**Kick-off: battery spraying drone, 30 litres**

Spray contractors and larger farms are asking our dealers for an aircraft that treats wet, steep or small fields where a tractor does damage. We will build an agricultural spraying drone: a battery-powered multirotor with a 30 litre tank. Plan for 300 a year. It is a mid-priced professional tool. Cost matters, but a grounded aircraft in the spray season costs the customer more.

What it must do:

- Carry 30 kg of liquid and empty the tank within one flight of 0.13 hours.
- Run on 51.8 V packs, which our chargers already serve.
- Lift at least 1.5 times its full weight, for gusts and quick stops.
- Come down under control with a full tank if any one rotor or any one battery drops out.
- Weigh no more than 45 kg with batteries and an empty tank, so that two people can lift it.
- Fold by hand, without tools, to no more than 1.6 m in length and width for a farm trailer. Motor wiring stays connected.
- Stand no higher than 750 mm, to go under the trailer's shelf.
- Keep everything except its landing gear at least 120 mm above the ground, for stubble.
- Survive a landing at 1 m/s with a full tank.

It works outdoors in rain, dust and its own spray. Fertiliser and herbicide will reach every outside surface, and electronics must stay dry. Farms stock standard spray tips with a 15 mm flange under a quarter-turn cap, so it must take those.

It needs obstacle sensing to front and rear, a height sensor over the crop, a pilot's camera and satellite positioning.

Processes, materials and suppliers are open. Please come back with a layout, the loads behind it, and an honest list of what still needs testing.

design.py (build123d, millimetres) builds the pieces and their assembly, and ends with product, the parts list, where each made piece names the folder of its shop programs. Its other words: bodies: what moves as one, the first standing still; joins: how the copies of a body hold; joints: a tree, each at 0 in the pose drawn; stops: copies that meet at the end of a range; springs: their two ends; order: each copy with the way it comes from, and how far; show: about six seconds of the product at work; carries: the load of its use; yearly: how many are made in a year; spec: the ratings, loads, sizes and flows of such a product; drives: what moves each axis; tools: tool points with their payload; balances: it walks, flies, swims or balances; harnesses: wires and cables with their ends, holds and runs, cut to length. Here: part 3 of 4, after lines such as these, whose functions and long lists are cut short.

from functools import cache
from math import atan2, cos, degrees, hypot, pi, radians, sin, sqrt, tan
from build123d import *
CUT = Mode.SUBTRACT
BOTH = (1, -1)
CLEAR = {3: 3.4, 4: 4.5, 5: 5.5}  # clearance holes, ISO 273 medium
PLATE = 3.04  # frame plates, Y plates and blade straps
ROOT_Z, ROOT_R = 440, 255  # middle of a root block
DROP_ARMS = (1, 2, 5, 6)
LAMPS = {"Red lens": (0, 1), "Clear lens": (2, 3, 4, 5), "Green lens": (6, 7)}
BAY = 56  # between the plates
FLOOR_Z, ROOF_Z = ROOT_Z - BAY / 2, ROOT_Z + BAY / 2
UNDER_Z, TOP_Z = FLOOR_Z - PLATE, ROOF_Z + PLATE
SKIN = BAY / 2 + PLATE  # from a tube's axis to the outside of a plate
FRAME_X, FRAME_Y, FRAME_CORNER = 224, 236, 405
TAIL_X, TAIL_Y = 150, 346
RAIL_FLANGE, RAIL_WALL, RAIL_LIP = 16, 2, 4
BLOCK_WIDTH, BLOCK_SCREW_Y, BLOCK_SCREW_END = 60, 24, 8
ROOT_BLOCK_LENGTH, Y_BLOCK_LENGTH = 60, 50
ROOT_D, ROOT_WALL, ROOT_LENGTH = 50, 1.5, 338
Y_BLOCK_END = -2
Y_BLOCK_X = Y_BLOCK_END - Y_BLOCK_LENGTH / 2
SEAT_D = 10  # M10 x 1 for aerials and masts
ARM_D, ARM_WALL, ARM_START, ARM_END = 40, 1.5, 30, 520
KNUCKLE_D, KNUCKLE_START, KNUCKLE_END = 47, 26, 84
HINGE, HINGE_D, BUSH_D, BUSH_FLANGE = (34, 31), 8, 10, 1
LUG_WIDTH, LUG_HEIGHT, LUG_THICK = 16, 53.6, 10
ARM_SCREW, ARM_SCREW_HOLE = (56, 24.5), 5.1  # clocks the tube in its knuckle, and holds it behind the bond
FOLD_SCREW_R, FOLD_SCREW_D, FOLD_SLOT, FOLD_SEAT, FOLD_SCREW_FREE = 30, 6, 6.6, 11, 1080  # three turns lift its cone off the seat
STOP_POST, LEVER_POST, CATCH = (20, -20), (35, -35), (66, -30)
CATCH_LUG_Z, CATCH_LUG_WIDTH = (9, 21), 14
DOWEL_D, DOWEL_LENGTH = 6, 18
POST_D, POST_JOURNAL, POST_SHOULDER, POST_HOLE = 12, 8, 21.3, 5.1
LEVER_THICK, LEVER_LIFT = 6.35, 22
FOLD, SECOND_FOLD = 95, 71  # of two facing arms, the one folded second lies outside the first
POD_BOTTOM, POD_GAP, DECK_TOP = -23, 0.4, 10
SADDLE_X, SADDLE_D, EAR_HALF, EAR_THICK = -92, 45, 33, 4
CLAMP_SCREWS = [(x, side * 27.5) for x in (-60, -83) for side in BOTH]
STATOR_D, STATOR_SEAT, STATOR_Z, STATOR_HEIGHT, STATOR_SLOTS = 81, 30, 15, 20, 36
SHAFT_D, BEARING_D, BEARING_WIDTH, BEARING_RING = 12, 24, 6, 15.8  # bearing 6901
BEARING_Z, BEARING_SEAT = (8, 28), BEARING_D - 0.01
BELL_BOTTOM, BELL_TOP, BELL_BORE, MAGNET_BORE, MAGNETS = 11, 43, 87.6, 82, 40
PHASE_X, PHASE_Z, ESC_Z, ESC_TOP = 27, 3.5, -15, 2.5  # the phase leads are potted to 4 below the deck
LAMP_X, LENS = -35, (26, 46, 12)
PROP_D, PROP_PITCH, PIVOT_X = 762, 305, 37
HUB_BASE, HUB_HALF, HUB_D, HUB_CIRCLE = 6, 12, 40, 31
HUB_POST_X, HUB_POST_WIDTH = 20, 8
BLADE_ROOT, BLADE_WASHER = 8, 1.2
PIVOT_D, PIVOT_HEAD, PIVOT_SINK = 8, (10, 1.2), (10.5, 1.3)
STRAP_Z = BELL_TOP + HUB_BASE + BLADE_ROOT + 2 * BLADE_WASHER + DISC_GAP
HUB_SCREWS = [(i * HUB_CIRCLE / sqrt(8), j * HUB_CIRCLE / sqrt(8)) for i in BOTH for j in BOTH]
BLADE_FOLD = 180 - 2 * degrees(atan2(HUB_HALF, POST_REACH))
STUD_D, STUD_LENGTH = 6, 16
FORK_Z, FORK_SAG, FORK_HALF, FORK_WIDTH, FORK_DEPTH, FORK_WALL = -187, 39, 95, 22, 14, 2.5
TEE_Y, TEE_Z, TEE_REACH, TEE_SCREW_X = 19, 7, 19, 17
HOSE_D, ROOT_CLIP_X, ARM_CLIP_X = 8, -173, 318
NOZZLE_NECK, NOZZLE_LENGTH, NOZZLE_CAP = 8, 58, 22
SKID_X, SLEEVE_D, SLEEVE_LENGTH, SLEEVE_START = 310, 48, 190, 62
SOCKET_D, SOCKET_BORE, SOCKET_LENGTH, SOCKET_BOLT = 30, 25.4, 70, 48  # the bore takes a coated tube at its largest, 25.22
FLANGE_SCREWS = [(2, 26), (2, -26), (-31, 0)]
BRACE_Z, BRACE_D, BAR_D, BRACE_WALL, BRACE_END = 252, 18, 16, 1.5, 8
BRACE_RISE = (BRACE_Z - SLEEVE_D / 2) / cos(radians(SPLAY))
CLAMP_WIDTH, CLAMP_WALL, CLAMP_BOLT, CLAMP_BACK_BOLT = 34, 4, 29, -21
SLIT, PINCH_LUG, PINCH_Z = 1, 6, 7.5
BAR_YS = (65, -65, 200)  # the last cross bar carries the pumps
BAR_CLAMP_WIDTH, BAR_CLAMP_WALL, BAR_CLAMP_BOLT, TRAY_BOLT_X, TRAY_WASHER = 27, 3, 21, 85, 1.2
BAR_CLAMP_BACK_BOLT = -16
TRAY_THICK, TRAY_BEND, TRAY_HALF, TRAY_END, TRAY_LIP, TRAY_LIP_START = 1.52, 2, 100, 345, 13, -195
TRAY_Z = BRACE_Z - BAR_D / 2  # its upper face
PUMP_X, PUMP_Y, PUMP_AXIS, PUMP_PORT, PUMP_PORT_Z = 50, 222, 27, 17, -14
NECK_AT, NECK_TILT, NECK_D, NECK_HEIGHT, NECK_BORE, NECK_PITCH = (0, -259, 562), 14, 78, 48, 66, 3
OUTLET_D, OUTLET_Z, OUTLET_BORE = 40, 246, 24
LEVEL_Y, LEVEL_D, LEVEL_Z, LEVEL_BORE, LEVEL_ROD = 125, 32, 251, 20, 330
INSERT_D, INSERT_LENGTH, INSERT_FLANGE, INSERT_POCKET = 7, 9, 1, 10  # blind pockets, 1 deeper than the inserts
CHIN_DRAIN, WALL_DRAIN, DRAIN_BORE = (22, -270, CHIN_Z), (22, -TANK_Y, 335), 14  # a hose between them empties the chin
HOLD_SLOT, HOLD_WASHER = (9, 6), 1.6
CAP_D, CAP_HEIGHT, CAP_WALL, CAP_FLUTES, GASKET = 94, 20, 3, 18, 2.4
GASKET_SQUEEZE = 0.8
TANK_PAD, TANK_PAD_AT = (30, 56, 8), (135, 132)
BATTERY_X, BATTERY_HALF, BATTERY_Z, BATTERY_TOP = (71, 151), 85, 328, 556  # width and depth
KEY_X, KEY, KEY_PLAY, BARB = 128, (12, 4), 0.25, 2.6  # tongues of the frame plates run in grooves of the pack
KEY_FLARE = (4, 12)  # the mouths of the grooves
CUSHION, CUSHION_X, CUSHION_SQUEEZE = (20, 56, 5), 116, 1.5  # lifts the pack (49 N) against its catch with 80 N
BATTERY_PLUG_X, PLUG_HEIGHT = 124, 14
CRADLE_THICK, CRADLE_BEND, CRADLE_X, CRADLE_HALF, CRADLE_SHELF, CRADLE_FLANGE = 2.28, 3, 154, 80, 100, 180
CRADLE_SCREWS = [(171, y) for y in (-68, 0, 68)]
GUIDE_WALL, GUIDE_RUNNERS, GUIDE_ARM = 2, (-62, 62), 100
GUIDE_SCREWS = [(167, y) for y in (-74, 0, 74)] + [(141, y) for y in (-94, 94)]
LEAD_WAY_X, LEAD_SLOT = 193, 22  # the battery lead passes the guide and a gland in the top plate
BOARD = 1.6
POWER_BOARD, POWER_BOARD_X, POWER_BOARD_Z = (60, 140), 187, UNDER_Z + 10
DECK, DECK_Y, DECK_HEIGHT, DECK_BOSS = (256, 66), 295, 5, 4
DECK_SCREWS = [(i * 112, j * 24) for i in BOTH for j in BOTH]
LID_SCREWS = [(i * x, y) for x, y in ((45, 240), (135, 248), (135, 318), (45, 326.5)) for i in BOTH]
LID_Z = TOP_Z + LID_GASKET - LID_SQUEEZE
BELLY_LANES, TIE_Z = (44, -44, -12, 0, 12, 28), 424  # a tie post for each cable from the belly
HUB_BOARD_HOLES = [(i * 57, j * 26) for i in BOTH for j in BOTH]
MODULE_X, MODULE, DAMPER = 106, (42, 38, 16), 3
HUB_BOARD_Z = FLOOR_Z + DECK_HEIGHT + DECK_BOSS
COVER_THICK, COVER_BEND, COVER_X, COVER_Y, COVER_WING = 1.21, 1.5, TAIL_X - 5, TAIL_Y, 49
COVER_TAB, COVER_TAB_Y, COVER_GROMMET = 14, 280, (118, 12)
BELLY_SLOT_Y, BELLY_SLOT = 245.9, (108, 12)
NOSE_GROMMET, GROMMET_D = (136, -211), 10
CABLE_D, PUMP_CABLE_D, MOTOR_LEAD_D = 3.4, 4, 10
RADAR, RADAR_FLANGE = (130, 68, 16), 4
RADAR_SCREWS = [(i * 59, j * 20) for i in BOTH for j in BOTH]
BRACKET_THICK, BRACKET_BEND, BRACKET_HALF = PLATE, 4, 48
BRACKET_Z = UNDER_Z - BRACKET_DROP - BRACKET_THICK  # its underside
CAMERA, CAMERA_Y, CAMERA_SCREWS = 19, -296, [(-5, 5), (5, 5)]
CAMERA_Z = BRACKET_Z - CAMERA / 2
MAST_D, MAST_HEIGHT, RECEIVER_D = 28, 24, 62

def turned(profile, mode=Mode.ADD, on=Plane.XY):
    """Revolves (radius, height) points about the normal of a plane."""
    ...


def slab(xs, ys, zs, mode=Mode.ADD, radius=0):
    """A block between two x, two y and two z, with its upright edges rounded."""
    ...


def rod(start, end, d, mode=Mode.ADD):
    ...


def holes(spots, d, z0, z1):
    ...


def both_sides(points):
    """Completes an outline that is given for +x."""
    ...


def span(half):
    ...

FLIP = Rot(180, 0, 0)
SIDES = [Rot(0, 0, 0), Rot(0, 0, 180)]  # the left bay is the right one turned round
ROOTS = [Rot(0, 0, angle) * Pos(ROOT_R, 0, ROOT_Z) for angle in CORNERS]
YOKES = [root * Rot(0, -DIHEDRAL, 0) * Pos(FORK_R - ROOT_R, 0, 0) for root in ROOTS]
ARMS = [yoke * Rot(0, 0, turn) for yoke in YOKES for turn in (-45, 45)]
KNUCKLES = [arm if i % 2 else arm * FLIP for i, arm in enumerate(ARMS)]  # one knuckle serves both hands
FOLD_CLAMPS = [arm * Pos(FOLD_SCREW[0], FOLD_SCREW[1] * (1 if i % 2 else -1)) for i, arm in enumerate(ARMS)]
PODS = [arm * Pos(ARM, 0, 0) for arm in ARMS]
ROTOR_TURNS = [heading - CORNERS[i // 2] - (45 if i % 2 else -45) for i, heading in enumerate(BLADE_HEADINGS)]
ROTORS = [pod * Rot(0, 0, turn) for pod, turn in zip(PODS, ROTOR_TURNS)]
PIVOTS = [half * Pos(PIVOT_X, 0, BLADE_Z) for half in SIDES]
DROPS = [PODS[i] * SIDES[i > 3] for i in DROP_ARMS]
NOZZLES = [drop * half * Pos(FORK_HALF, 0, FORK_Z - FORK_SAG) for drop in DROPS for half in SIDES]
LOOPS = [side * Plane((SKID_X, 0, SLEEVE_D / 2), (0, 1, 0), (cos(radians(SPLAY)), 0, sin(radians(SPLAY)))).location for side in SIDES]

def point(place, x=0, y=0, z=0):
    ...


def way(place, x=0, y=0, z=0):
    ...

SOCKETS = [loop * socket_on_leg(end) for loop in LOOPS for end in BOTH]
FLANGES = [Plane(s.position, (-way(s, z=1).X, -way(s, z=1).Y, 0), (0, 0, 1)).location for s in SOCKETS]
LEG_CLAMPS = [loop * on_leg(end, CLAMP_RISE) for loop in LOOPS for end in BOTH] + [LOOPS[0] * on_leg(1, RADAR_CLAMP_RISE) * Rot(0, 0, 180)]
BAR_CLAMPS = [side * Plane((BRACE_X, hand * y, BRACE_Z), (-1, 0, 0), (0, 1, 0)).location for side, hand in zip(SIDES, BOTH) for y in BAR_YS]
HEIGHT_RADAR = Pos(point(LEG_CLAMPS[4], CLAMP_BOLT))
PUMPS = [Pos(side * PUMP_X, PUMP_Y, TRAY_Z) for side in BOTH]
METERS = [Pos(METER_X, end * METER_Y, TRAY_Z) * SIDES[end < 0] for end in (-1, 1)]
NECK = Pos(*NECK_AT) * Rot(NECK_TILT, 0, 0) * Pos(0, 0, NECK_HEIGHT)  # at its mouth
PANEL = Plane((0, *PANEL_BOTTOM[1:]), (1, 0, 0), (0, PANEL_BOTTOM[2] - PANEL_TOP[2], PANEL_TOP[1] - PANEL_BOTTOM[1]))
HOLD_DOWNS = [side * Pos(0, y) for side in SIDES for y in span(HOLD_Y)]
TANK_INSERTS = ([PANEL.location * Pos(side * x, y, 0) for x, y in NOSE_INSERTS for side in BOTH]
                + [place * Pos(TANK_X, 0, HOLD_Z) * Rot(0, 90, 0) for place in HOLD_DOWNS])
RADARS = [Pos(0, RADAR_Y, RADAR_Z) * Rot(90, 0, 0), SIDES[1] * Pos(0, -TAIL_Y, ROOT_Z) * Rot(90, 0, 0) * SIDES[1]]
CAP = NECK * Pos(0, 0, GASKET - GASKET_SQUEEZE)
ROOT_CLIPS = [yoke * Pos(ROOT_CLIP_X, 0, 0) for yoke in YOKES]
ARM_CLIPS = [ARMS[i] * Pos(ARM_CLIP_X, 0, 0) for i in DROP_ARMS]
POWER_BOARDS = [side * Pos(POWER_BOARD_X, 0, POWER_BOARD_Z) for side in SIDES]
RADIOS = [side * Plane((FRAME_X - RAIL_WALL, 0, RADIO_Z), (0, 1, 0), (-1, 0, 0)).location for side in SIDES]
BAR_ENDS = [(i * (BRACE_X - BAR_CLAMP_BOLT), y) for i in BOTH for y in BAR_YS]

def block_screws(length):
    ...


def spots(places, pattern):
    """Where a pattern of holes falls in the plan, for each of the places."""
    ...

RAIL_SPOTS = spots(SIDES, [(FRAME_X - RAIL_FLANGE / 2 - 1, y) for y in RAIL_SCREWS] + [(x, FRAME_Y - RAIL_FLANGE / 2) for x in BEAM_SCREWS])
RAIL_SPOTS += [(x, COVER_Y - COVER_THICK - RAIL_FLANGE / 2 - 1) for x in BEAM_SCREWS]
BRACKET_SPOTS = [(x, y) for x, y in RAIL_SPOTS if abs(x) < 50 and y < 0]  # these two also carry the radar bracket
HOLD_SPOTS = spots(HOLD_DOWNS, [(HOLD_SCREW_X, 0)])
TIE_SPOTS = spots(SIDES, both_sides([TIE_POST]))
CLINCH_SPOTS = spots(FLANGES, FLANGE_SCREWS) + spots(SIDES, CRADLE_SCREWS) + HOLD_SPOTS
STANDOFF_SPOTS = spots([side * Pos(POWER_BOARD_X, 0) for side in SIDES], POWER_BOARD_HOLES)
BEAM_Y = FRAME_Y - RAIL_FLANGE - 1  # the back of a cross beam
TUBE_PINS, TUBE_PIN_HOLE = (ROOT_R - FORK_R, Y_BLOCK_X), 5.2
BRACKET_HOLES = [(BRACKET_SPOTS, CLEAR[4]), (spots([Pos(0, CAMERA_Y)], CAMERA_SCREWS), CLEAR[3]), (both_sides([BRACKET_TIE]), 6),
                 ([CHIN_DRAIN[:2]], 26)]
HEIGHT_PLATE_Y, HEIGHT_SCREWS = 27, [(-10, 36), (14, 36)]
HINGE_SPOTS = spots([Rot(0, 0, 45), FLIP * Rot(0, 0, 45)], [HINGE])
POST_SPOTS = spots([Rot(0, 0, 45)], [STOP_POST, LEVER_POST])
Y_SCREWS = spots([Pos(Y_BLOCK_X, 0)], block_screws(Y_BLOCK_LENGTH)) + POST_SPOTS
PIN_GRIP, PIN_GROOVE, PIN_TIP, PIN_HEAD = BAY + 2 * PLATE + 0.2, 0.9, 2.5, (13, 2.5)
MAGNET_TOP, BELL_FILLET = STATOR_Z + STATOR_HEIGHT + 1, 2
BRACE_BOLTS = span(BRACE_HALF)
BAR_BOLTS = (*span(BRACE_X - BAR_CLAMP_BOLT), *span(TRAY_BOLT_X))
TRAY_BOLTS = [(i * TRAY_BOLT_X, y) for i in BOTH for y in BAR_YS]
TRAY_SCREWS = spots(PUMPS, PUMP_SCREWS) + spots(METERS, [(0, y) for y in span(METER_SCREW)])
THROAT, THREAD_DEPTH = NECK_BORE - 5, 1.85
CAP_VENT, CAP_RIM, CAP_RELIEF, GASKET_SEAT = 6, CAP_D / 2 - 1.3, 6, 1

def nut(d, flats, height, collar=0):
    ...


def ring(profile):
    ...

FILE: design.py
LEVEL_SOCKET = (-LEVEL_D / 2 - 3, 0, -6)


def make_level_sensor():
    """A float on a sealed reed rod, with an M8 socket."""
    with BuildPart() as piece:
        turned([(0, -12), (LEVEL_D / 2, -12), (LEVEL_D / 2, 0), (LEVEL_BORE / 2 - 0.05, 0), (LEVEL_BORE / 2 - 0.05, 3), (4, 3),
                (4, 40), (9, 40), (9, 62), (4, 62), (4, LEVEL_ROD), (0, LEVEL_ROD)])
        rod((0, 0, LEVEL_SOCKET[2]), LEVEL_SOCKET, 8)
    return piece.part


def make_filler_screen():
    return ring([(0, -60), (25, -60), (THROAT / 2 - 0.3, 0), (THROAT / 2 + 2, 0), (THROAT / 2 + 2, 1.2), (THROAT / 2 - 1.3, 1.2), (24, -59),
                 (0, -59)])


def make_cap_vent():
    return ring([(1, -2), (CAP_VENT / 2 - 0.3, -2), (CAP_VENT / 2 + 0.6, 0), (CAP_VENT / 2, 0), (CAP_VENT / 2, CAP_WALL), (7, CAP_WALL),
                 (6, CAP_WALL + 3), (1, CAP_WALL + 3)])


def make_tank_insert():
    r = INSERT_D / 2 + 0.02
    return ring([(0, -INSERT_LENGTH), (r - 0.3, -INSERT_LENGTH), (r, 0.3 - INSERT_LENGTH), (r, 0), (4.8, 0), (4.8, INSERT_FLANGE), (2, INSERT_FLANGE),
                 (2, -7.5), (0, -7.5)])


def make_battery():
    """Cased pack with a handle, ribbed sides and a sprung catch that snaps under the top plate."""
    (inner, outer), foot = BATTERY_X, BATTERY_Z + CUSHION[2] - CUSHION_SQUEEZE
    with BuildPart() as piece:
        slab(BATTERY_X, span(BATTERY_HALF), (foot, BATTERY_TOP), radius=8)
        chamfer(piece.edges().group_by(Axis.Z)[-1] + piece.edges().group_by(Axis.Z)[0], 3)
        for y in (-50, -30, 30, 50):
            slab((outer - 1.5, outer), (y - 4, y + 4), (BATTERY_Z + 15, BATTERY_TOP - 20), CUT)
        with BuildSketch(Plane.YZ.offset(inner + 8)):
            with Locations((0, BATTERY_TOP)):
                RectangleRounded(140, 84, 22)
                RectangleRounded(112, 58, 10, mode=CUT)
        extrude(amount=20)
        for y in span(BATTERY_HALF):
            with BuildSketch(Plane.XZ.offset(y)):
                with Locations((KEY_X, 0)):
                    half = KEY[0] / 2 + KEY_PLAY
                    Polygon(*both_sides([(half + KEY_FLARE[0], foot), (half, foot + KEY_FLARE[1]), (half, BATTERY_TOP)]), align=None)
            extrude(amount=KEY[1], both=True, mode=CUT)
        slab((outer - 12, outer), span(12), (ROOF_Z - 50, ROOF_Z + 62), CUT)
        with BuildSketch(Plane.XZ):
            Polygon((outer - 2, ROOF_Z - 50), (outer, ROOF_Z - 50), (outer, ROOF_Z - 12), (outer + BARB, ROOF_Z - 1), (outer + BARB, ROOF_Z),
                    (outer, ROOF_Z),
                    (outer, ROOF_Z + 60), (outer - 2, ROOF_Z + 60), align=None)
        extrude(amount=10, both=True)
        slab((BATTERY_PLUG_X - 6, BATTERY_PLUG_X + 6), span(16), (BATTERY_TOP - 12, BATTERY_TOP), CUT, 4)
    return piece.part


def make_battery_plug():
    with BuildPart() as piece:
        slab(span(6), span(16), (-12, 0), radius=4)
        slab(span(7), span(19), (0, PLUG_HEIGHT), radius=5)
    return piece.part


RADAR_GLAND = (RADAR[0] / 2 + 13, 0, 8)


def make_radar():
    width, height, depth = RADAR
    with BuildPart() as piece:
        slab(span(width / 2), span(height / 2), (0, RADAR_FLANGE), radius=5)
        slab(span(width / 2 - 11), span(height / 2 - 1), (0, depth), radius=5)
        chamfer(piece.edges().group_by(Axis.Z)[-1], 2)
        turned([(0, 0), (2.5, 0), (5, 12), (5, 26), (0, 26)], on=Plane(RADAR_GLAND, z_dir=(-1, 0, 0)))
        holes(RADAR_SCREWS, CLEAR[3], 0, RADAR_FLANGE)
    return piece.part


def make_height_radar():
    with BuildPart() as piece:
        slab((-20, 24), (HEIGHT_PLATE_Y, HEIGHT_PLATE_Y + 28), (-2, 50), radius=4)
        chamfer(piece.edges().group_by(Axis.Z)[0], 2)
        for x, z in HEIGHT_SCREWS:
            rod((x, HEIGHT_PLATE_Y, z), (x, HEIGHT_PLATE_Y + 10, z), 4, CUT)
    return piece.part


def make_camera():
    with BuildPart() as piece:
        Box(CAMERA, CAMERA, CAMERA)
        rod((0, 0, 0), (0, -CAMERA, 0), 14)
        holes(CAMERA_SCREWS, 3, CAMERA / 2 - 5, CAMERA / 2)
    return piece.part


def case(length, width, height):
    with BuildPart() as piece:
        slab(span(length / 2), span(width / 2), (0, height), radius=3)
        chamfer(piece.edges().group_by(Axis.Z)[-1], min(1, height / 4))
    return piece.part


SEAT_STUD = [(0, -5), (SEAT_D / 2, -5), (SEAT_D / 2, 0)]


def make_receiver():
    """Satellite receiver on its pedestal."""
    return ring([*SEAT_STUD, (MAST_D / 2, 0), (MAST_D / 2, MAST_HEIGHT - 4), (MAST_D / 2 + 4, MAST_HEIGHT), (RECEIVER_D / 2, MAST_HEIGHT),
                 (RECEIVER_D / 2, MAST_HEIGHT + 4), (RECEIVER_D / 2 - 3, MAST_HEIGHT + 6), (0, MAST_HEIGHT + 6)])


def make_stub_aerial():
    with BuildPart() as piece:
        turned([*SEAT_STUD, (6.5, 0), (6.5, 3), (5, 4), (5, 22), (0, 22)])
        fillet(piece.edges().sort_by(Axis.Z)[-1], 4)
    return piece.part


def make_whip_aerial():
    """Hangs under a Y joint, folded toward the body."""
    with BuildPart() as piece:
        turned([*SEAT_STUD, (6.5, 0), (6.5, 12), (5, 13), (5, 44), (0, 44)])
        turned([(0, -8), (4.5, -8), (4.5, 60), (2.5, 160), (0, 160)], on=Plane((0, 0, 38), z_dir=(-1, 0, 0)))
    return piece.part


def grommet(length, width, cables=((0, CABLE_D),), sheet=PLATE):
    """Shuts a hole or slot of that size, and seals round each cable (x, d)."""
    with BuildPart() as piece:
        for grow, z0, z1 in ((3, -1.5, 0), (0, 0, sheet), (3, sheet, sheet + 1.5)):
            with BuildSketch(Plane.XY.offset(z0)):
                SlotOverall(length + grow, width + grow) if length > width else Circle((width + grow) / 2)
            extrude(amount=z1 - z0)
        for x, d in cables:
            holes([(x, 0)], d, -1.5, sheet + 1.5)
    return piece.part


BELLY_CABLES = list(zip(BELLY_LANES, [PUMP_CABLE_D] * 2 + [CABLE_D] * 4))


def make_blanking_plug():
    return ring([(1, -5), *SEAT_STUD[1:], (7, 0), (6.5, 2), (1, 2)])


def make_stud():
    with BuildPart() as piece:
        turned([(0, 0), (STUD_D / 2, 0), (STUD_D / 2, 0.6 - STUD_LENGTH), (STUD_D / 2 - 0.6, -STUD_LENGTH), (0, -STUD_LENGTH)])
        with BuildSketch():
            RegularPolygon(1.5, 6, major_radius=False)
        extrude(amount=-6, mode=CUT)
    return piece.part


def make_dowel():
    return ring([(0, 0), (2.4, 0), (DOWEL_D / 2, 0.6), (DOWEL_D / 2, DOWEL_LENGTH - 0.6), (2.4, DOWEL_LENGTH), (0, DOWEL_LENGTH)])


def make_lock_nut():
    return nut(5, 8, 4.7, 1.5)


# ---------------------------------------------------------------- copies

def each(places, *within):
    return [place * inner for place in places for inner in within]


def from_above(where, z):
    return [Pos(x, y, z) for x, y in where]


def from_below(where, z):
    return [Pos(x, y, z) * FLIP for x, y in where]


def pinch_screws(clamps, x):
    return each(each(clamps, Pos(), FLIP), Pos(x, PINCH_LUG, PINCH_Z) * Rot(-90, 0, 0))


PLACES = {
    "Bottom plate": [Pos(0, 0, UNDER_Z)],
    "Top plate": [Pos(0, 0, ROOF_Z)],
    "Side rail": each(SIDES, Pos(FRAME_X, 0, ROOT_Z) * Rot(0, 0, 90)),
    "Cross beam": each(SIDES, Pos(0, BEAM_Y, ROOT_Z)),
    "Well wall": each(SIDES, Pos(0, 0, ROOT_Z)),
    "Nose wall": [Pos(0, -BEAM_Y - RAIL_WALL - COVER_THICK / 2, ROOT_Z) * side * Rot(90, 0, 0) for side in SIDES],
    "Rail screw with thread lock": from_below([p for p in RAIL_SPOTS if p not in BRACKET_SPOTS], UNDER_Z) + from_above(RAIL_SPOTS, TOP_Z),
    "Root block": ROOTS,
    "Frame screw with thread lock": each(ROOTS, *from_below(block_screws(ROOT_BLOCK_LENGTH), -SKIN)) + each(ROOTS,
            *from_above(block_screws(ROOT_BLOCK_LENGTH), SKIN)),
    "Clinch nut": from_above(CLINCH_SPOTS, FLOOR_Z),
    "Standoff": from_above(STANDOFF_SPOTS, UNDER_Z),
    "Tie post": from_above(TIE_SPOTS, UNDER_Z),
    "Nose grommet": from_above(both_sides([NOSE_GROMMET]), UNDER_Z),
    "Belly grommet": [Pos(0, BELLY_SLOT_Y, UNDER_Z)],
    "Battery cradle": SIDES,
    "Cradle screw with thread lock": from_below(spots(SIDES, CRADLE_SCREWS), UNDER_Z - CRADLE_THICK),
    "Battery cushion": each(SIDES, Pos(CUSHION_X, 0, BATTERY_Z)),
    "Battery guide": each(SIDES, Pos(0, 0, TOP_Z)),
    "Guide screw with nylon patch": from_above(spots(SIDES, GUIDE_SCREWS), TOP_Z + GUIDE_WALL),
    "Lead gland": each(SIDES, Pos(LEAD_WAY_X, 0, TOP_Z) * Rot(0, 0, 90)),
    "Gland nut": each(SIDES, Pos(LEAD_WAY_X, 0, ROOF_Z) * Rot(0, 0, 90) * FLIP),
    "Hatch gasket": [Pos(0, 0, TOP_Z)],
    "Hatch cover": [Pos(0, 0, LID_Z)],
    "Hatch screw with thread lock": from_above(LID_SCREWS, LID_Z + COVER_THICK),
    "Tail beam": [Pos(0, COVER_Y - COVER_THICK, ROOT_Z) * SIDES[1]],
    "Radar nut": each(RADARS[1:], *from_below(RADAR_SCREWS, -COVER_THICK - RAIL_WALL)),
    "Tail cover": [Pos(0, 0, ROOT_Z)],
    "Tail grommet": [Pos(COVER_GROMMET[0], COVER_Y, ROOT_Z + COVER_GROMMET[1]) * Rot(90, 0, 0)],
    "Root tube": YOKES,
    "Tube bush": each(YOKES, Pos(Y_BLOCK_END - ROOT_LENGTH, 0, 0) * Rot(0, -90, 0)),
    "Root seal": each(YOKES, Pos(Y_BLOCK_END, 0, 0) * Rot(0, 90, 0)),
    "Tube screw with thread lock": each(YOKES, *[Pos(x, BLOCK_WIDTH / 2, 0) * Rot(-90, 0, 0) for x in TUBE_PINS]),
    "Y block": each(YOKES, Pos(Y_BLOCK_X, 0, 0)),
    "Y plate": each(YOKES, Pos(0, 0, -SKIN)),
    "Quadrant plate": each(YOKES, Pos(0, 0, BAY / 2)),
    "Y screw with thread lock": each(YOKES, *from_below(Y_SCREWS, -SKIN), *from_above(Y_SCREWS, SKIN)),
    "Post": each(YOKES, *from_above(POST_SPOTS, 0)),
    "Lock lever": each(KNUCKLES, Pos(*LEVER_POST, POST_SHOULDER + 0.15)),
    "Lock spring": each(YOKES, Pos(*POST_SPOTS[1])),
    "Hinge pin": each(YOKES, *from_above(HINGE_SPOTS[::-1], SKIN)),
    "E-clip": each(YOKES, *from_above(HINGE_SPOTS[::-1], SKIN - PIN_GRIP - 0.8)),
    "Knuckle": KNUCKLES,
    "Hinge bush": each(KNUCKLES, *from_above([HINGE], LUG_HEIGHT / 2), *from_below([HINGE], -LUG_HEIGHT / 2)),
    "Catch pin": each(KNUCKLES, Pos(*CATCH, CATCH_LUG_Z[0])),
    "Fold screw": each(FOLD_CLAMPS, Pos(0, 0, SKIN)),
    "Fold nut": each(FOLD_CLAMPS, Pos(0, 0, BAY / 2)),
    "Arm tube": KNUCKLES,
    "Arm bush": each(ARMS, Pos(KNUCKLE_START, 0, 0) * Rot(0, 90, 0)),
    "Arm seal": each(ARMS, Pos(ARM_END - 1, 0, 0) * Rot(0, 90, 0)),
    "Arm screw with thread lock": each(KNUCKLES, Pos(*ARM_SCREW) * Rot(-90, 0, 0)),
    "Motor base": PODS,

    "Pod shell": PODS,
    "Clamp screw with thread lock": each(PODS, *from_above(CLAMP_SCREWS, EAR_THICK)),
    "Speed controller": PODS,
    "Red lens": each([PODS[i] for i in LAMPS["Red lens"]], *from_below([(LAMP_X, 0)], POD_BOTTOM)),
    "Clear lens": each([PODS[i] for i in LAMPS["Clear lens"]], *from_below([(LAMP_X, 0)], POD_BOTTOM)),
    "Green lens": each([PODS[i] for i in LAMPS["Green lens"]], *from_below([(LAMP_X, 0)], POD_BOTTOM)),
    "Stator": each(PODS, Pos(0, 0, STATOR_Z)),
    "Magnet ring": each(ROTORS, Pos(0, 0, MAGNET_TOP)),
    "Bearing outer ring": each(PODS, *[Pos(0, 0, z) for z in BEARING_Z]),
    "Bearing inner ring": each(ROTORS, *[Pos(0, 0, z) for z in BEARING_Z]),
    "Bearing spacer": each(PODS, Pos(0, 0, BEARING_Z[0] + BEARING_WIDTH)),
    "Shaft spacer": each(ROTORS, Pos(0, 0, BEARING_Z[0] + BEARING_WIDTH)),
    "Bell": ROTORS,
    "Shaft": ROTORS,
    "Shaft washer": each(ROTORS, *from_below([(0, 0)], BEARING_Z[0])),
    "Shaft screw with thread lock": each(ROTORS, *from_below([(0, 0)], BEARING_Z[0] - 1.2)),
    "Hub": each(ROTORS, Pos(0, 0, BELL_TOP)),
    "Hub screw with thread lock": each(ROTORS, *from_above(HUB_SCREWS, BELL_TOP + HUB_BASE)),
    "Pivot pin": each(ROTORS, *from_above(both_sides([(PIVOT_X, 0)]), BELL_TOP + PIVOT_SINK[1])),
    "Friction washer": each(ROTORS, *each(PIVOTS, Pos(0, 0, -BLADE_ROOT / 2) * FLIP), *each(PIVOTS, Pos(0, 0, BLADE_ROOT / 2))),
    "Disc spring": each(ROTORS, *each(PIVOTS, Pos(0, 0, BLADE_ROOT / 2 + BLADE_WASHER))),
    "Blade CCW": each(ROTORS[1::2], *PIVOTS),
    "Blade CW": each(ROTORS[0::2], *PIVOTS),
    "Strap": each(ROTORS, Pos(0, 0, STRAP_Z)),
    "Strap screw with thread lock": each(ROTORS, *from_above(both_sides([(HUB_POST_X, 0)]), STRAP_Z + PLATE)),
    "Drop stud with thread lock": each(DROPS, *from_below([(0, 0)], ESC_Z - 0.7 - STUD_LENGTH)),
    "Drop mount": DROPS,
    "Stem": each(DROPS, Pos(0, 0, FORK_Z)),
    "Fork": each(DROPS, Pos(0, 0, FORK_Z)),
    "Fork tee": each(DROPS, Pos(0, 0, FORK_Z)),
    "Tee screw": each(DROPS, Pos(TEE_SCREW_X, 0, FORK_Z + 2.5)),
    "Nozzle body": NOZZLES,
    "Nozzle cap": each(NOZZLES, Pos(0, 0, -NOZZLE_LENGTH)),
    "Spray tip": each(NOZZLES, Pos(0, 0, -NOZZLE_LENGTH)),
    "Nozzle nut with thread lock": NOZZLES,
    "Root hose clip": ROOT_CLIPS,
    "Arm hose clip": ARM_CLIPS,
    "Skid loop": LOOPS,
    "Skid sleeve": each(LOOPS, *[Pos(end * SLEEVE_START, 0, 0) * Rot(0, end * 90, 0) for end in BOTH]),
    "Leg socket": SOCKETS,
    "Leg flange": FLANGES,
    "Flange screw with thread lock": each(FLANGES, *from_below(FLANGE_SCREWS, 0)),
    "Socket bolt": each(SOCKETS, Pos(0, SOCKET_D / 2, -SOCKET_BOLT) * Rot(-90, 0, 0)),
    "Socket nut": each(SOCKETS, Pos(0, -SOCKET_D / 2, -SOCKET_BOLT) * Rot(90, 0, 0)),
    "Leg clamp": each(LEG_CLAMPS, Pos(), FLIP),
    "Ear bolt": each(LEG_CLAMPS, Pos(CLAMP_BOLT, BRACE_D / 2 + CLAMP_WALL, 0) * Rot(-90, 0, 0)),
    "Ear nut": each(LEG_CLAMPS, Pos(CLAMP_BOLT, -BRACE_D / 2 - CLAMP_WALL, 0) * Rot(90, 0, 0)),
    "Pinch screw with thread lock": [*pinch_screws(LEG_CLAMPS, CLAMP_BACK_BOLT), *pinch_screws(BAR_CLAMPS, BAR_CLAMP_BACK_BOLT)],
    "Brace": each(LOOPS, Pos(0, BRACE_RISE, 0)),
    "Brace sleeve": each(LOOPS, *from_above([(x, BRACE_RISE) for x in BRACE_BOLTS], -BRACE_D / 2)),
    "Bar clamp": each(BAR_CLAMPS, Pos(), FLIP),
    "Cross bar": [Pos(0, y, BRACE_Z) for y in BAR_YS],
    "Bar sleeve": from_above([(x, y) for y in BAR_YS for x in BAR_BOLTS], BRACE_Z - BAR_D / 2),
    "Bar bolt": from_above(BAR_ENDS, BRACE_Z + BAR_D / 2 + BAR_CLAMP_WALL),
    "Bar nut": from_below(BAR_ENDS, BRACE_Z - BAR_D / 2 - BAR_CLAMP_WALL),
    "Belly tray": [Pos(0, 0, TRAY_Z)],
    "Tray bolt": from_above(TRAY_BOLTS, BRACE_Z + BAR_D / 2),
    "Tray washer": from_below(TRAY_BOLTS, TRAY_Z - TRAY_THICK),
    "Tray nut": from_below(TRAY_BOLTS, TRAY_Z - TRAY_THICK - TRAY_WASHER),
    "Pump": PUMPS,
    "Pump rotor": PUMPS,
    "Flow meter": METERS,
    "Tray screw with thread lock": from_below(TRAY_SCREWS, TRAY_Z - TRAY_THICK),
    "Tank pad": from_above(spots(SIDES, both_sides([TANK_PAD_AT])), TOP_Z),
    "Hold-down": HOLD_DOWNS,
    "Hold-down screw with thread lock": from_below(HOLD_SPOTS, UNDER_Z - CRADLE_THICK),
    "Tank": [Pos()],
    "Filler neck": [NECK],
    "Tank insert": TANK_INSERTS,
    "Tank washer": each(TANK_INSERTS[-4:], Pos(0, 0, INSERT_FLANGE + CRADLE_THICK)),
    "Tank screw with nylon patch": each(TANK_INSERTS[-4:], Pos(0, 0, INSERT_FLANGE + CRADLE_THICK + HOLD_WASHER)),
    "Outlet filter": [Pos(0, 0, OUTLET_Z)],
    "Chin drain": [Pos(*CHIN_DRAIN) * FLIP],
    "Drain inlet": [Pos(*WALL_DRAIN) * Rot(90, 0, 0)],
    "Level sensor": [Pos(0, LEVEL_Y, LEVEL_Z)],
    "Filler screen": [NECK],
    "Cap gasket": [NECK * Pos(0, 0, -GASKET_SQUEEZE)],
    "Filler cap": [CAP],
    "Cap vent": [CAP],
    "Battery": SIDES,
    "Battery plug": each(SIDES, Pos(BATTERY_PLUG_X, 0, BATTERY_TOP)),
    "Power board": POWER_BOARDS,
    "Board screw with thread lock": from_above(STANDOFF_SPOTS, POWER_BOARD_Z + BOARD),
    "Radio": RADIOS,
    "Avionics deck": [Pos(0, DECK_Y, FLOOR_Z)],
    "Deck screw": each([Pos(0, DECK_Y)], *from_below(DECK_SCREWS, UNDER_Z), *from_above(HUB_BOARD_HOLES, HUB_BOARD_Z + BOARD)),
    "Hub board": [Pos(0, DECK_Y, HUB_BOARD_Z)],
    "Damping pad": [Pos(-MODULE_X, DECK_Y, FLOOR_Z + DECK_HEIGHT)],
    "Flight controller": [Pos(-MODULE_X, DECK_Y, FLOOR_Z + DECK_HEIGHT + DAMPER)],
    "Power module": [Pos(MODULE_X, DECK_Y, FLOOR_Z + DECK_HEIGHT)],
    "Radar bracket": [Pos()],
    "Bracket spacer": from_below(BRACKET_SPOTS, UNDER_Z),
    "Bracket screw with thread lock": from_below(BRACKET_SPOTS, BRACKET_Z),
    "Radar": RADARS,
    "Radar screw with thread lock": each(RADARS, *from_above(RADAR_SCREWS, RADAR_FLANGE)),
    "Camera": [Pos(0, CAMERA_Y, CAMERA_Z)],
    "Camera screw with thread lock": from_above(BRACKET_HOLES[1][0], BRACKET_Z + BRACKET_THICK),
    "Height radar bracket": [HEIGHT_RADAR],
    "Height radar": [HEIGHT_RADAR],
    "Height radar screw with thread lock": [HEIGHT_RADAR * Pos(x, HEIGHT_PLATE_Y - 4, z) * Rot(90, 0, 0) for x, z in HEIGHT_SCREWS],
    "Satellite receiver": each(YOKES[0::2], Pos(Y_BLOCK_X, 0, SKIN)),
    "Stub aerial": each(YOKES[1::2], Pos(Y_BLOCK_X, 0, SKIN)),
    "Whip aerial": each(YOKES[1::2], Pos(Y_BLOCK_X, 0, -SKIN) * FLIP),
    "Blanking plug": each(YOKES[0::2], Pos(Y_BLOCK_X, 0, -SKIN) * FLIP),
}


def copies(name, piece):
    return [place * piece for place in PLACES[name]]


def every(*names):
    return [f"{name}-{k + 1}" for name in names for k in range(len(PLACES[name]))]


def share(i, of, *names):
    """The copies of these pieces that belong to set i of so many equal sets."""
    return [copy for name in names for copy in every(name)[i * len(PLACES[name]) // of:(i + 1) * len(PLACES[name]) // of]]


def blades_of(i):
    return share(i // 2, 4, "Blade CCW" if i % 2 else "Blade CW")


def lens_of(i):
    return every(*LAMPS)[i]


# ---------------------------------------------------------------- what moves

DROP_PIECES = ("Drop stud with thread lock", "Drop mount", "Stem", "Fork", "Fork tee", "Tee screw", "Nozzle body", "Nozzle cap", "Spray tip",
               "Nozzle nut with thread lock", "Arm hose clip")
EIGHT = range(len(ARMS))
FOLDS = [SECOND_FOLD, FOLD] * 4


def bodies():
    moving = {"frame": ["Bottom plate-1"], "cap": every("Filler cap", "Cap gasket", "Cap vent")}
    for i in EIGHT:
        moving[f"arm {i + 1}"] = share(i, 8, "Knuckle", "Hinge bush", "Catch pin", "Fold nut", "Arm tube", "Arm bush", "Arm seal",
                                       "Arm screw with thread lock", "Motor base", "Pod shell", "Clamp screw with thread lock", "Speed controller",
                                       "Stator", "Bearing outer ring", "Bearing spacer") + [lens_of(i)]
        moving[f"rotor {i + 1}"] = share(i, 8, "Bell", "Magnet ring", "Shaft", "Bearing inner ring", "Shaft spacer", "Shaft washer",
                                         "Shaft screw with thread lock", "Hub", "Hub screw with thread lock",
                                         "Pivot pin", "Friction washer", "Disc spring", "Strap", "Strap screw with thread lock")
        moving[f"lever {i + 1}"] = share(i, 8, "Lock lever")
        moving[f"fold screw {i + 1}"] = share(i, 8, "Fold screw")
        for letter, copy in zip("ab", blades_of(i)):
            moving[f"blade {i + 1}{letter}"] = [copy]
    for k, i in enumerate(DROP_ARMS):
        moving[f"arm {i + 1}"] += share(k, 4, *DROP_PIECES)
    for n in (1, 2):
        moving[f"pump shaft {n}"] = [f"Pump rotor-{n}"]
    return moving


def parked(i):
    """The hub across its arm, and both blades laid back along it."""
    return {f"spin {i + 1}": (270 - ROTOR_TURNS[i]) % 360 - 180, f"pivot {i + 1}a": 90, f"pivot {i + 1}b": -90}


def hinge(name, on, moves, place, **more):
    return {"name": name, "type": "hinge", "on": on, "moves": moves, "at": point(place), "axis": way(place, z=1), **more}


def joints():
    found = []
    for i in EIGHT:
        n, neighbour = i + 1, (i + 1 if i % 2 else i - 1) % 8
        found.append(hinge(f"lock {n}", "frame", f"lever {n}", PLACES["Lock lever"][i] * FLIP, range=[0, LEVER_LIFT]))
        found.append(hinge(f"fold {n}", "frame", f"arm {n}", KNUCKLES[i] * Pos(*HINGE), range=[0, FOLDS[i]],
                           holds_by=[f"Fold screw-{n}", f"Quadrant plate-{i // 2 + 1}"],
                           after={f"clamp {n}": FOLD_SCREW_FREE, f"lock {n}": LEVER_LIFT, **parked(i), **parked(neighbour)}))
        found.append({**hinge(f"clamp {n}", f"arm {n}", f"fold screw {n}", PLACES["Fold screw"][i], range=[0, 4 * FOLD_SCREW_FREE]),
                      "type": "screw", "pitch": 1, "comes_out": True})
        found.append(hinge(f"spin {n}", f"arm {n}", f"rotor {n}", PODS[i] * Pos(0, 0, STATOR_Z)))
        for k, letter in enumerate("ab"):
            found.append(hinge(f"pivot {n}{letter}", f"rotor {n}", f"blade {n}{letter}", ROTORS[i] * PIVOTS[k], range=span(BLADE_FOLD),
                               holds_by=[share(i, 8, "Friction washer")[2 + k], blades_of(i)[k]]))
    for n, pump in enumerate(PUMPS, 1):
        found.append(hinge(f"pump {n}", "frame", f"pump shaft {n}", pump * Pos(0, 95, PUMP_AXIS) * Rot(-90, 0, 0)))
    return found + [{**hinge("cap", "frame", "cap", NECK, range=[0, 2160]), "type": "screw", "pitch": NECK_PITCH, "comes_out": True}]


def stops():
    found = []
    for i in EIGHT:
        n, post = i + 1, share(i // 2, 4, "Post")[0]
        folded = ("Knuckle", "Y block") if i % 2 else ("Fold screw", "Quadrant plate")
        found += [{"joint": f"fold {n}", "at": 0, "between": [f"Knuckle-{n}", post]},
                  {"joint": f"fold {n}", "at": FOLDS[i], "between": [f"{folded[0]}-{n}", f"{folded[1]}-{i // 2 + 1}"]}]
        found += [{"joint": f"lock {n}", "at": at, "between": [f"Lock lever-{n}", post]} for at in (0, LEVER_LIFT)]
        found += [{"joint": f"pivot {n}{letter}", "at": at, "between": [copy, f"Hub-{n}"]} for letter, copy in zip("ab", blades_of(i))
                  for at in span(BLADE_FOLD)]
    return found


def drives():
    # 100 rpm/V gives 0.095 N m/A: 3.3 N m at 35 A in the windings, 6.5 N m at 68 A, and 4,500 rpm under load
    rotors = [{"joint": f"spin {i + 1}", "by": share(i, 8, "Stator", "Magnet ring"), "rated": 3.3, "peak": 6.5, "speed": 27000} for i in EIGHT]
    return rotors + [{"joint": f"pump {k + 1}", "by": share(k, 2, "Pump", "Pump rotor"), "rated": 0.3, "peak": 0.6, "speed": 21000} for k in (0, 1)]


def show():
    def flying(turns):
        return {**{f"spin {i + 1}": (-1) ** (i + 1) * 360 * turns for i in EIGHT}, "pump 1": 360 * turns, "pump 2": 360 * turns}

    def all_eight(joint, value):
        return {f"{joint} {i + 1}": value for i in EIGHT}

    stowed = {joint: angle + flying(4).get(joint, 0) for i in EIGHT for joint, angle in parked(i).items()}
    return [{"light": True, "seconds": 0.2},
            {"move": flying(4), "seconds": 3.5, "steady": True},
            {"move": {**stowed, **all_eight("clamp", FOLD_SCREW_FREE), **all_eight("lock", LEVER_LIFT)}, "seconds": 1},
            {"move": {f"fold {i + 1}": FOLD for i in EIGHT[1::2]}, "seconds": 1},
            {"move": {f"fold {i + 1}": SECOND_FOLD for i in EIGHT[0::2]}, "seconds": 1},
            {"move": {**all_eight("clamp", 0), **all_eight("lock", 0)}, "seconds": 0.5}]


# ---------------------------------------------------------------- joins and order of assembly

def joins():
    def all_on(name, hosts, how):
        hosts = every(hosts) if isinstance(hosts, str) else hosts
        return [[copy, hosts[k * len(hosts) // len(PLACES[name])], how] for k, copy in enumerate(every(name))]

    pairs = [("Clinch nut", "Bottom plate", "press"), ("Standoff", "Bottom plate", "press"), ("Radar nut", "Tail beam", "press"),
             ("Nose grommet", "Bottom plate", "snap"), ("Belly grommet", "Bottom plate", "snap"), ("Tie post", "Bottom plate", "press"),
             ("Tail grommet", "Tail cover", "snap"), ("Cap vent", "Filler cap", "snap"),
             ("Root tube", "Root block", "glue"), ("Y block", "Root tube", "glue"), ("Arm tube", "Knuckle", "glue"),  # structural epoxy
             ("Stem", "Drop mount", "glue"), ("Fork", "Stem", "glue"), ("Brace sleeve", "Brace", "glue"), ("Bar sleeve", "Cross bar", "glue"),
             ("Hinge bush", "Knuckle", "press"), ("Catch pin", "Knuckle", "press"), ("Pivot pin", "Hub", "press"), ("Shaft", "Bell", "press"),
             ("Tube bush", "Root tube", "press"),
             ("Root seal", "Root tube", "press"), ("Arm seal", "Arm tube", "press"), ("Arm bush", "Knuckle", "press"),
             *[("Well wall", [beam], "glue") for beam in every("Cross beam")], ("Nose wall", ["Cross beam-2"], "glue"),  # PU sealant
             ("Hatch gasket", "Top plate", "glue"),  # self-adhesive
             ("Motor base", "Arm tube", "clamp"), ("Pod shell", "Arm tube", "clamp"),
             ("Speed controller", "Motor base", "glue"),  # heat-conducting adhesive; paste on the ribs of the shell
             ("Stator", "Motor base", "glue"), ("Magnet ring", "Bell", "glue"),  # retaining compound
             ("Bearing outer ring", "Motor base", "press"),  # with retaining compound too, as the seat grows when hot
             ("Bearing inner ring", "Shaft", "press"),  # a push fit that the shaft screw clamps endwise
             ("Root hose clip", "Root tube", "clamp"),
             ("Arm hose clip", [f"Arm tube-{i + 1}" for i in DROP_ARMS], "clamp"),
             ("Leg socket", "Leg flange", "weld"),  # TIG fillet
             ("Skid sleeve", "Skid loop", "press"), ("Leg clamp", [f"Skid loop-{n}" for n in (1, 1, 2, 2, 1)], "clamp"),
             ("Bar clamp", "Brace", "clamp"),
             ("Tank insert", "Tank", "press"),
             ("Filler neck", "Tank", "weld"), ("Chin drain", "Tank", "weld"), ("Drain inlet", "Tank", "weld"),  # spin weld
             ("Outlet filter", "Tank", "weld"), ("Level sensor", "Tank", "weld"),  # only their flanges are spin-welded; bowl and rod unscrew
             ("Tank pad", "Top plate", "glue"), ("Cap gasket", "Filler cap", "press"), ("Filler screen", "Filler neck", "rests"),
             ("Battery", "Top plate", "snap"),  # a thumb on the catch frees it
             ("Battery plug", "Battery", "press"),  # held by its sprung contacts, and pulled by hand
             ("Radio", "Side rail", "glue"), ("Power module", "Avionics deck", "glue"),  # acrylic foam tape
             ("Damping pad", "Avionics deck", "glue"), ("Flight controller", "Damping pad", "glue"),  # self-adhesive
             ("Battery cushion", "Battery cradle", "glue")]
    return [*[join for pair in pairs for join in all_on(*pair)], *[[lens_of(i), f"Pod shell-{i + 1}", "glue"] for i in EIGHT]]  # sealant


UP, DOWN, FRONT, REAR = (0, 0, 1), (0, 0, -1), (0, -1, 0), (0, 1, 0)
RIGHT, LEFT = (1, 0, 0), (-1, 0, 0)


def put(names, side=None, travel=30):
    step = {"put": [names] if isinstance(names, str) else names}
    return step if side is None else {**step, "from": side, "travel": travel}


def group(name, steps, side, travel):
    return [{"group": name, "steps": steps}, put("@" + name, side, travel)]


def clamp_steps(k):
    """The halves of a leg clamp close on the leg and on what lies between their ears."""
    out = way(LEG_CLAMPS[k], y=1)
    near, far = share(k, 5, "Leg clamp")
    return [put(near, out), put(far, -out), put([f"Ear bolt-{k + 1}", f"Pinch screw with thread lock-{2 * k + 1}"], out, 45),
            put([f"Ear nut-{k + 1}", f"Pinch screw with thread lock-{2 * k + 2}"], -out, 20)]


def leg_steps(k):
    loop = f"Skid loop-{k + 1}"
    steps = [put(loop), *[{"put": [copy], "along": loop} for copy in share(k, 2, "Skid sleeve")]]
    for j in (2 * k, 2 * k + 1):
        socket = SOCKETS[j]
        steps += group(f"socket {j + 1}", [put(f"Leg flange-{j + 1}"), put(f"Leg socket-{j + 1}", DOWN)], way(socket, z=1), 80)
        steps += [put(f"Socket bolt-{j + 1}", way(socket, y=1), 50), put(f"Socket nut-{j + 1}", way(socket, y=-1), 15)]
    first, second = clamp_steps(2 * k), clamp_steps(2 * k + 1)
    brace = [put(f"Brace-{k + 1}"), put(share(k, 2, "Brace sleeve"), way(LOOPS[k], z=1))]
    return steps + first[:1] + group(f"brace {k + 1}", brace, way(LEG_CLAMPS[2 * k], y=-1), 40) + first[1:] + second


def yoke_steps(k):
    up, out, side = (way(YOKES[k], *axis) for axis in (UP, (1, 0, 0), REAR))
    plates, screws, levers = share(k, 4, "Y plate", "Quadrant plate"), share(k, 4, "Y screw with thread lock"), share(k, 4, "Lock lever")
    stop, pivot = share(k, 4, "Post")
    tube = [put(f"Root tube-{k + 1}"), put(f"Tube bush-{k + 1}", -out), put(f"Root seal-{k + 1}", out)]
    lock = [put(pivot), put(f"Lock spring-{k + 1}", up, 70), put(levers[0], -up), put(levers[1], up)]
    joint = [put(f"Y block-{k + 1}"), put(plates[0], -up), put(screws[:4], -up), *group(f"lock {k + 1}", lock, up, 70), put(stop, -out, 15),
             put(screws[4:6], -up), put(plates[1], up), put(screws[6:], up)]
    return [*group(f"root tube {k + 1}", tube, out, 80), put(f"Root hose clip-{k + 1}", out, 190), *group(f"Y joint {k + 1}", joint, out, 70),
            put(share(k, 4, "Tube screw with thread lock"), side, 20)]


def arm_steps(i):
    n, up, out, lug = i + 1, way(ARMS[i], z=1), way(ARMS[i], x=1), way(KNUCKLES[i], z=1)
    outer, inner, bushes = (share(i, 8, name) for name in ("Bearing outer ring", "Bearing inner ring", "Hinge bush"))
    bell = [put(f"Bell-{n}"), put(f"Shaft-{n}", up, 50), put(f"Magnet ring-{n}", -up, 40)]
    motor = [put(f"Motor base-{n}"), put([outer[1], inner[1]], -up, 45), put(share(i, 8, "Bearing spacer", "Shaft spacer"), -up, 40),
             put([outer[0], inner[0]], -up),
             put(f"Stator-{n}", up, 40), *group(f"bell {n}", bell, up, 45), put(f"Shaft washer-{n}", -up),
             put(f"Shaft screw with thread lock-{n}", -up), put(f"Speed controller-{n}", -up)]
    clip = [put(f"Arm hose clip-{DROP_ARMS.index(i) + 1}", out, 220)] if i in DROP_ARMS else []
    shell = [put(f"Pod shell-{n}"), put(lens_of(i), -up)]
    return [put(f"Knuckle-{n}"), put(bushes[0], lug), put(bushes[1], -lug), put(f"Fold nut-{n}", up), put(f"Arm tube-{n}", out, 70),
            put(f"Arm screw with thread lock-{n}", way(KNUCKLES[i], y=1)), put(f"Arm bush-{n}", -out), put(f"Arm seal-{n}", out), *clip,
            *group(f"shell {n}", shell, -up, 40), *group(f"motor {n}", motor, up, 40), put(share(i, 8, "Clamp screw with thread lock"), up)]


def drop_steps(k):
    n, up = k + 1, way(DROPS[k], z=1)
    nozzles = [put(share(j, 8, "Nozzle body", "Nozzle cap", "Spray tip"), -up, 40) for j in (2 * k, 2 * k + 1)]
    fork = [put(f"Fork-{n}"), *nozzles, put(share(k, 4, "Nozzle nut with thread lock"), up), put(f"Fork tee-{n}", up, 40),
            put(f"Tee screw-{n}", up, 40)]
    return [put(f"Drop stud with thread lock-{n}", -up), put(f"Drop mount-{n}", -up), put(f"Stem-{n}", -up), *group(f"fork {n}", fork, -up, 40)]


def propeller_steps(i):
    up, washers = way(ARMS[i], z=1), share(i, 8, "Friction washer")
    return [*group(f"hub {i + 1}", [put(f"Hub-{i + 1}"), put(share(i, 8, "Pivot pin"), -up)], up, 30),
            *[put(names, up) for names in (share(i, 8, "Hub screw with thread lock"), washers[:2], blades_of(i), washers[2:])],
            *[put(share(i, 8, name), up) for name in ("Disc spring", "Strap", "Strap screw with thread lock")]]


def order():
    rails, pinch = every("Rail screw with thread lock"), every("Pinch screw with thread lock")[2 * len(LEG_CLAMPS):]
    lower, upper = rails[:-len(RAIL_SPOTS)], rails[-len(RAIL_SPOTS):]
    outer = [copy for copy, place in zip(lower, PLACES["Rail screw with thread lock"]) if abs(place.position.X) > TAIL_X]
    steps = [put("Bottom plate-1"), put(every("Clinch nut"), UP), put(every("Standoff", "Tie post"), DOWN),
             put(every("Nose grommet", "Belly grommet"), UP),
             put(every("Root block"), UP), put(share(0, 2, "Frame screw with thread lock"), DOWN),
             put("Avionics deck-1", UP), put(share(0, 2, "Deck screw"), DOWN)]
    for k in range(4):
        steps += yoke_steps(k)
    steps += [put(every("Cross beam"), UP, 70), *group("tail beam", [put("Tail beam-1"), put(every("Radar nut"), FRONT)], UP, 70),
              put(every("Nose wall"), FRONT), put([copy for copy in lower if copy not in outer], DOWN), put(every("Well wall"), UP, 70),
              put("Tail cover-1", UP, 70), put("Tail grommet-1", REAR), put(every("Battery cradle"), DOWN),
              put(every("Cradle screw with thread lock"), DOWN),
              put(every("Bracket spacer"), DOWN), *group("nose",
                                                         [put("Radar bracket-1"), put("Camera-1", REAR),
                                                          put(every("Camera screw with thread lock"), UP)], DOWN, 30),
              put(every("Bracket screw with thread lock"), DOWN)]
    for k, side in enumerate((FRONT, REAR)):
        steps += [put(f"Radar-{k + 1}", side), put(share(k, 2, "Radar screw with thread lock"), side),
                  *group(f"leg {k + 1}", leg_steps(k), DOWN, 40), put(share(k, 2, "Flange screw with thread lock"), DOWN, 15)]
    height = [put("Height radar bracket-1"), put("Height radar-1", REAR), put(every("Height radar screw with thread lock"), FRONT, 20)]
    tray = [put("Belly tray-1"), *[put(share(k, 2, "Pump", "Pump rotor"), UP, 40) for k in (0, 1)], put(every("Flow meter"), UP),
            put(every("Tray screw with thread lock"), DOWN)]
    steps += [put(every("Bar clamp")[1::2], DOWN), put(every("Bar clamp")[::2], UP)]
    for k, side in enumerate((REAR, FRONT, FRONT)):
        steps += group(f"bar {k + 1}", [put(f"Cross bar-{k + 1}"), put(share(k, 3, "Bar sleeve"), UP)], side, 40)
    steps += [put(every("Bar bolt") + pinch[::2], UP, 35), put(every("Bar nut") + pinch[1::2], DOWN),
              clamp_steps(4)[0], *group("height radar", height, way(LEG_CLAMPS[4], y=-1), 40), *clamp_steps(4)[1:],
              *group("pump tray", tray, DOWN, 90), put(every("Tray bolt"), UP, 40), put(every("Tray washer"), DOWN), put(every("Tray nut"), DOWN),
              put("Power board-1", UP, 60), put("Power board-2", UP, 60),  # each with battery lead and link, soldered on at the bench
              put(every("Board screw with thread lock"), UP), put("Hub board-1", UP, 60), put(share(1, 2, "Deck screw"), UP),
              put(["Damping pad-1", "Power module-1"], UP, 60), put("Flight controller-1", UP, 60)]
    for k in range(4):
        above, below = ("Stub aerial", "Whip aerial") if k % 2 else ("Satellite receiver", "Blanking plug")
        steps += [put(f"{above}-{k // 2 + 1}", way(YOKES[k], z=1)), put(f"{below}-{k // 2 + 1}", way(YOKES[k], z=-1))]
    for i in EIGHT:
        steps += [*group(f"arm {i + 1}", arm_steps(i), way(ARMS[i], x=1), 110), put(f"Hinge pin-{i + 1}", way(ARMS[i], z=1), 80),
                  put(f"Catch pin-{i + 1}", way(KNUCKLES[i], z=1)), put(f"E-clip-{i + 1}", way(YOKES[i // 2], x=-1), 12),
                  put(f"Fold screw-{i + 1}", way(ARMS[i], z=1))]
    for k in (0, 1):
        steps += group(f"side {k + 1}", [put(f"Side rail-{k + 1}"), put(f"Radio-{k + 1}", way(RADIOS[k], z=1))], way(SIDES[k], x=1), 40)
    tank = [put("Tank-1"), put(every("Tank insert")[:-4], PANEL.z_dir), put(every("Tank insert")[-4:-2], RIGHT), put(every("Tank insert")[-2:], LEFT),
            put("Filler neck-1", way(NECK, z=1)), put(every("Outlet filter", "Chin drain"), DOWN, 50), put("Drain inlet-1", FRONT),
            put("Level sensor-1", DOWN, LEVEL_ROD + 20)]
    roof = [put("Top plate-1"), put(every("Lead gland", "Hatch gasket"), UP), put(every("Gland nut"), DOWN)]
    steps += [put(outer, DOWN, 15), *group("roof", roof, UP, 60), put(share(1, 2, "Frame screw with thread lock") + upper, UP),
              put(every("Hatch cover", "Battery cushion"), UP), put(every("Battery guide", "Tank pad"), UP),
              put(every("Guide screw with nylon patch", "Hatch screw with thread lock"), UP),
              *group("tank", tank, UP, 320)]
    for n, place in enumerate(HOLD_DOWNS, 1):
        steps += [put(f"{name}-{n}", DOWN, 15) for name in ("Hold-down", "Hold-down screw with thread lock")]
        steps += [put(f"{name}-{n}", way(place, x=1), 15) for name in ("Tank washer", "Tank screw with nylon patch")]
    for k in range(4):
        steps += drop_steps(k)
    for i in EIGHT:
        steps += propeller_steps(i)
    out = way(NECK, z=1)
    return steps + [put("Filler screen-1", out, 80), *group("cap", [put("Filler cap-1"), put("Cap gasket-1", -out), put("Cap vent-1", out)], out, 30),
                    put(every("Battery"), UP, 280), put(every("Battery plug"), UP)]


# ---------------------------------------------------------------- wiring and hoses
# +BATT  51.8 V (58.8 V full) from two packs, each fused at 300 A: 96 A each in hover with a full tank, 42 A with an empty one, 240 A for seconds.
#        A pack's own switch starts softly and, on the ground, blocks current back into it, so unlike packs do not charge each other.
#        Arming wants the packs within 0.5 V and turns both switches fully on, so that the packs take the current of braking rotors.
#        Its BMS reports current, charge, heat and faults by CAN: the controller arms only with both packs, and lands at once if one drops out.
#        The other then gives 192 A for those 20 s, and 96 A of it cross the AWG6 link (+LINK, fused 150 A at both ends), which warms by 6 K.
# +M1..4 a 60 A fuse for each speed controller: 10 to 24 A over a flight (60 A for seconds) by an XT60 and AWG12; 35 A in the phase leads.
# +AUX   a 4 A fuse on each power board, by the trunk to the hub: one pump (2.3 A) and, through a diode, the converters.
# 12 V   each side has its own output of the power module and its own CAN bus, with one radio and one satellite receiver;
#        every outlet has its own fuse. J14 of the left power board is a spare.
# 5 V    the flight controller has two supplies that feed nothing else: the power module, and a converter on the hub.
#        A further converter feeds the level sensor and the flow meters, each through its own fuse.
# The motors stop on the remote's command or when their throttle signal is lost; pulling the two battery plugs isolates everything.
# Once that command is given, a second, covered stop on the remote opens both packs' switches by CAN: each radio tells the pack on its side,
# and the flight controller tells both.

HOVER_AMPS, PHASE_AMPS, LINK_AMPS = 24, 35, 80  # lasting; the link carries its 96 A only while landing
MOTOR_FUSE, LINK_FUSE = 60, 150
TRUNK_PINS = ["+AUX", "GND", "+12V", "GND", "CANH", "CANL", "PWM4", "PWM3", "PWM2", "PWM1"]
OUTPUT_PINS = [*[f"PWM{n}" for n in range(1, 9)], "PUMP1", "PUMP2", "GND"]
CONTROLLER_PINS = ["5V_MAIN", "GND", "CANH1", "CANL1", "LEVEL", "FLOW1", "FLOW2", "VSENSE"]
MODULE_PINS = ["+VIN", "GND", "12V_OUT1", "GND", "12V_OUT2", "GND", "5V_OUT", "GND"]
COLOURS = ("red", "black", "yellow", "green", "blue", "white", "orange", "brown", "violet", "grey", "black")
POWER_LANES, SIGNAL_LANES, MOTOR_LANES = (-20, -2.5), (13, 23), (0, 1, 1, 0)  # on the power board
HUB_FRONT_ROW, HUB_TRUNK_X = -22, 22  # on the hub board
LINK_TAPE = (76, -229.2, 440)  # inside the rear cross beam


def can_pins(outlet, bus=""):
    return [outlet, "GND", f"CANH{bus}", f"CANL{bus}"]


def sensor_pins(name):
    return [f"5V_{name}", "GND", name]


def hub_trunk_pins(k):
    return [f"+AUX{k + 1}", "GND", *can_pins(f"12V_SIDE{k + 1}", k + 1), *[f"PWM{4 * k + n}" for n in (4, 3, 2, 1)]]


RECEIVER_PINS, RADIO_PINS, FRONT_PINS = (can_pins(f"12V_{name}") for name in ("GNSS", "RADIO", "FRONT"))
ALTIMETER_PINS, REAR_PINS, BACKUP_PINS = can_pins("12V_ALT", 1), can_pins("12V_REAR", 2), can_pins("5V_BACKUP", 2)


def end(copy, place, at, out, by="lead", **more):
    return {"on": copy, "by": by, "at": point(place, *at), "out": way(place, *out), **more}


def header(copy, n, **more):
    return {"board": copy, "ref": f"J{n}", "keyed": f"label J{n}", **more}


def led(place, *points):
    return [point(place, *p) for p in points]


def cable(name, start, finish, run, nets, after="@side 2", amps=0.3, mm2=0.14, d=CABLE_D, far_nets=None, holds=None):
    """One jacketed cable, wired pin to pin."""
    names = [a if a == b else f"{a}>{b}" for a, b in zip(nets, far_nets or nets)]
    cores = [[net, str(k + 1), str(k + 1), COLOURS[k], amps if k < 2 else 0.05] for k, net in enumerate(names)]
    return {"name": name, "after": after, "ends": {"a": start, "b": finish}, "holds": holds or {}, "runs": [["a", *run, "b"]],
            "cables": [{"kind": f"{len(nets)}x{mm2} twisted flex cable", "d": d, "from": "a", "to": "b", "cores": cores}]}


def loom(name, start, finish, run, nets, size, amps, after="@side 2", holds=None, **cover):
    """Single wires, pin to pin."""
    return {"name": name, "after": after, "ends": {"a": start, "b": finish}, "holds": holds or {}, "runs": [{"via": ["a", *run, "b"], **cover}],
            "wires": [[net, f"a.{k + 1}", f"b.{k + 1}", f"{size} silicone {'black' if net == 'GND' else COLOURS[k]}", amps] for k,
                      net in enumerate(nets)]}


def ready_made(name, kind, d, start, finish, run, after, holds=None):
    return {"name": name, "after": after, "ends": {"a": start, "b": finish}, "holds": holds or {}, "runs": [["a", *run, "b"]],
            "cables": [{"kind": kind, "d": d, "from": "a", "to": "b"}]}


def hose(name, start, finish, run, d=HOSE_D, holds=None):
    return ready_made(name, f"white PU hose {d}x{round(d * 0.65)}", d, start, finish, run, "@fork 4", holds)


def bay(corner, *points):
    """Points of the right front corner, mirrored into another."""
    return [Vector(x * (1, 1, -1, -1)[corner], y * (1, -1, -1, 1)[corner], z) for x, y, z in points]
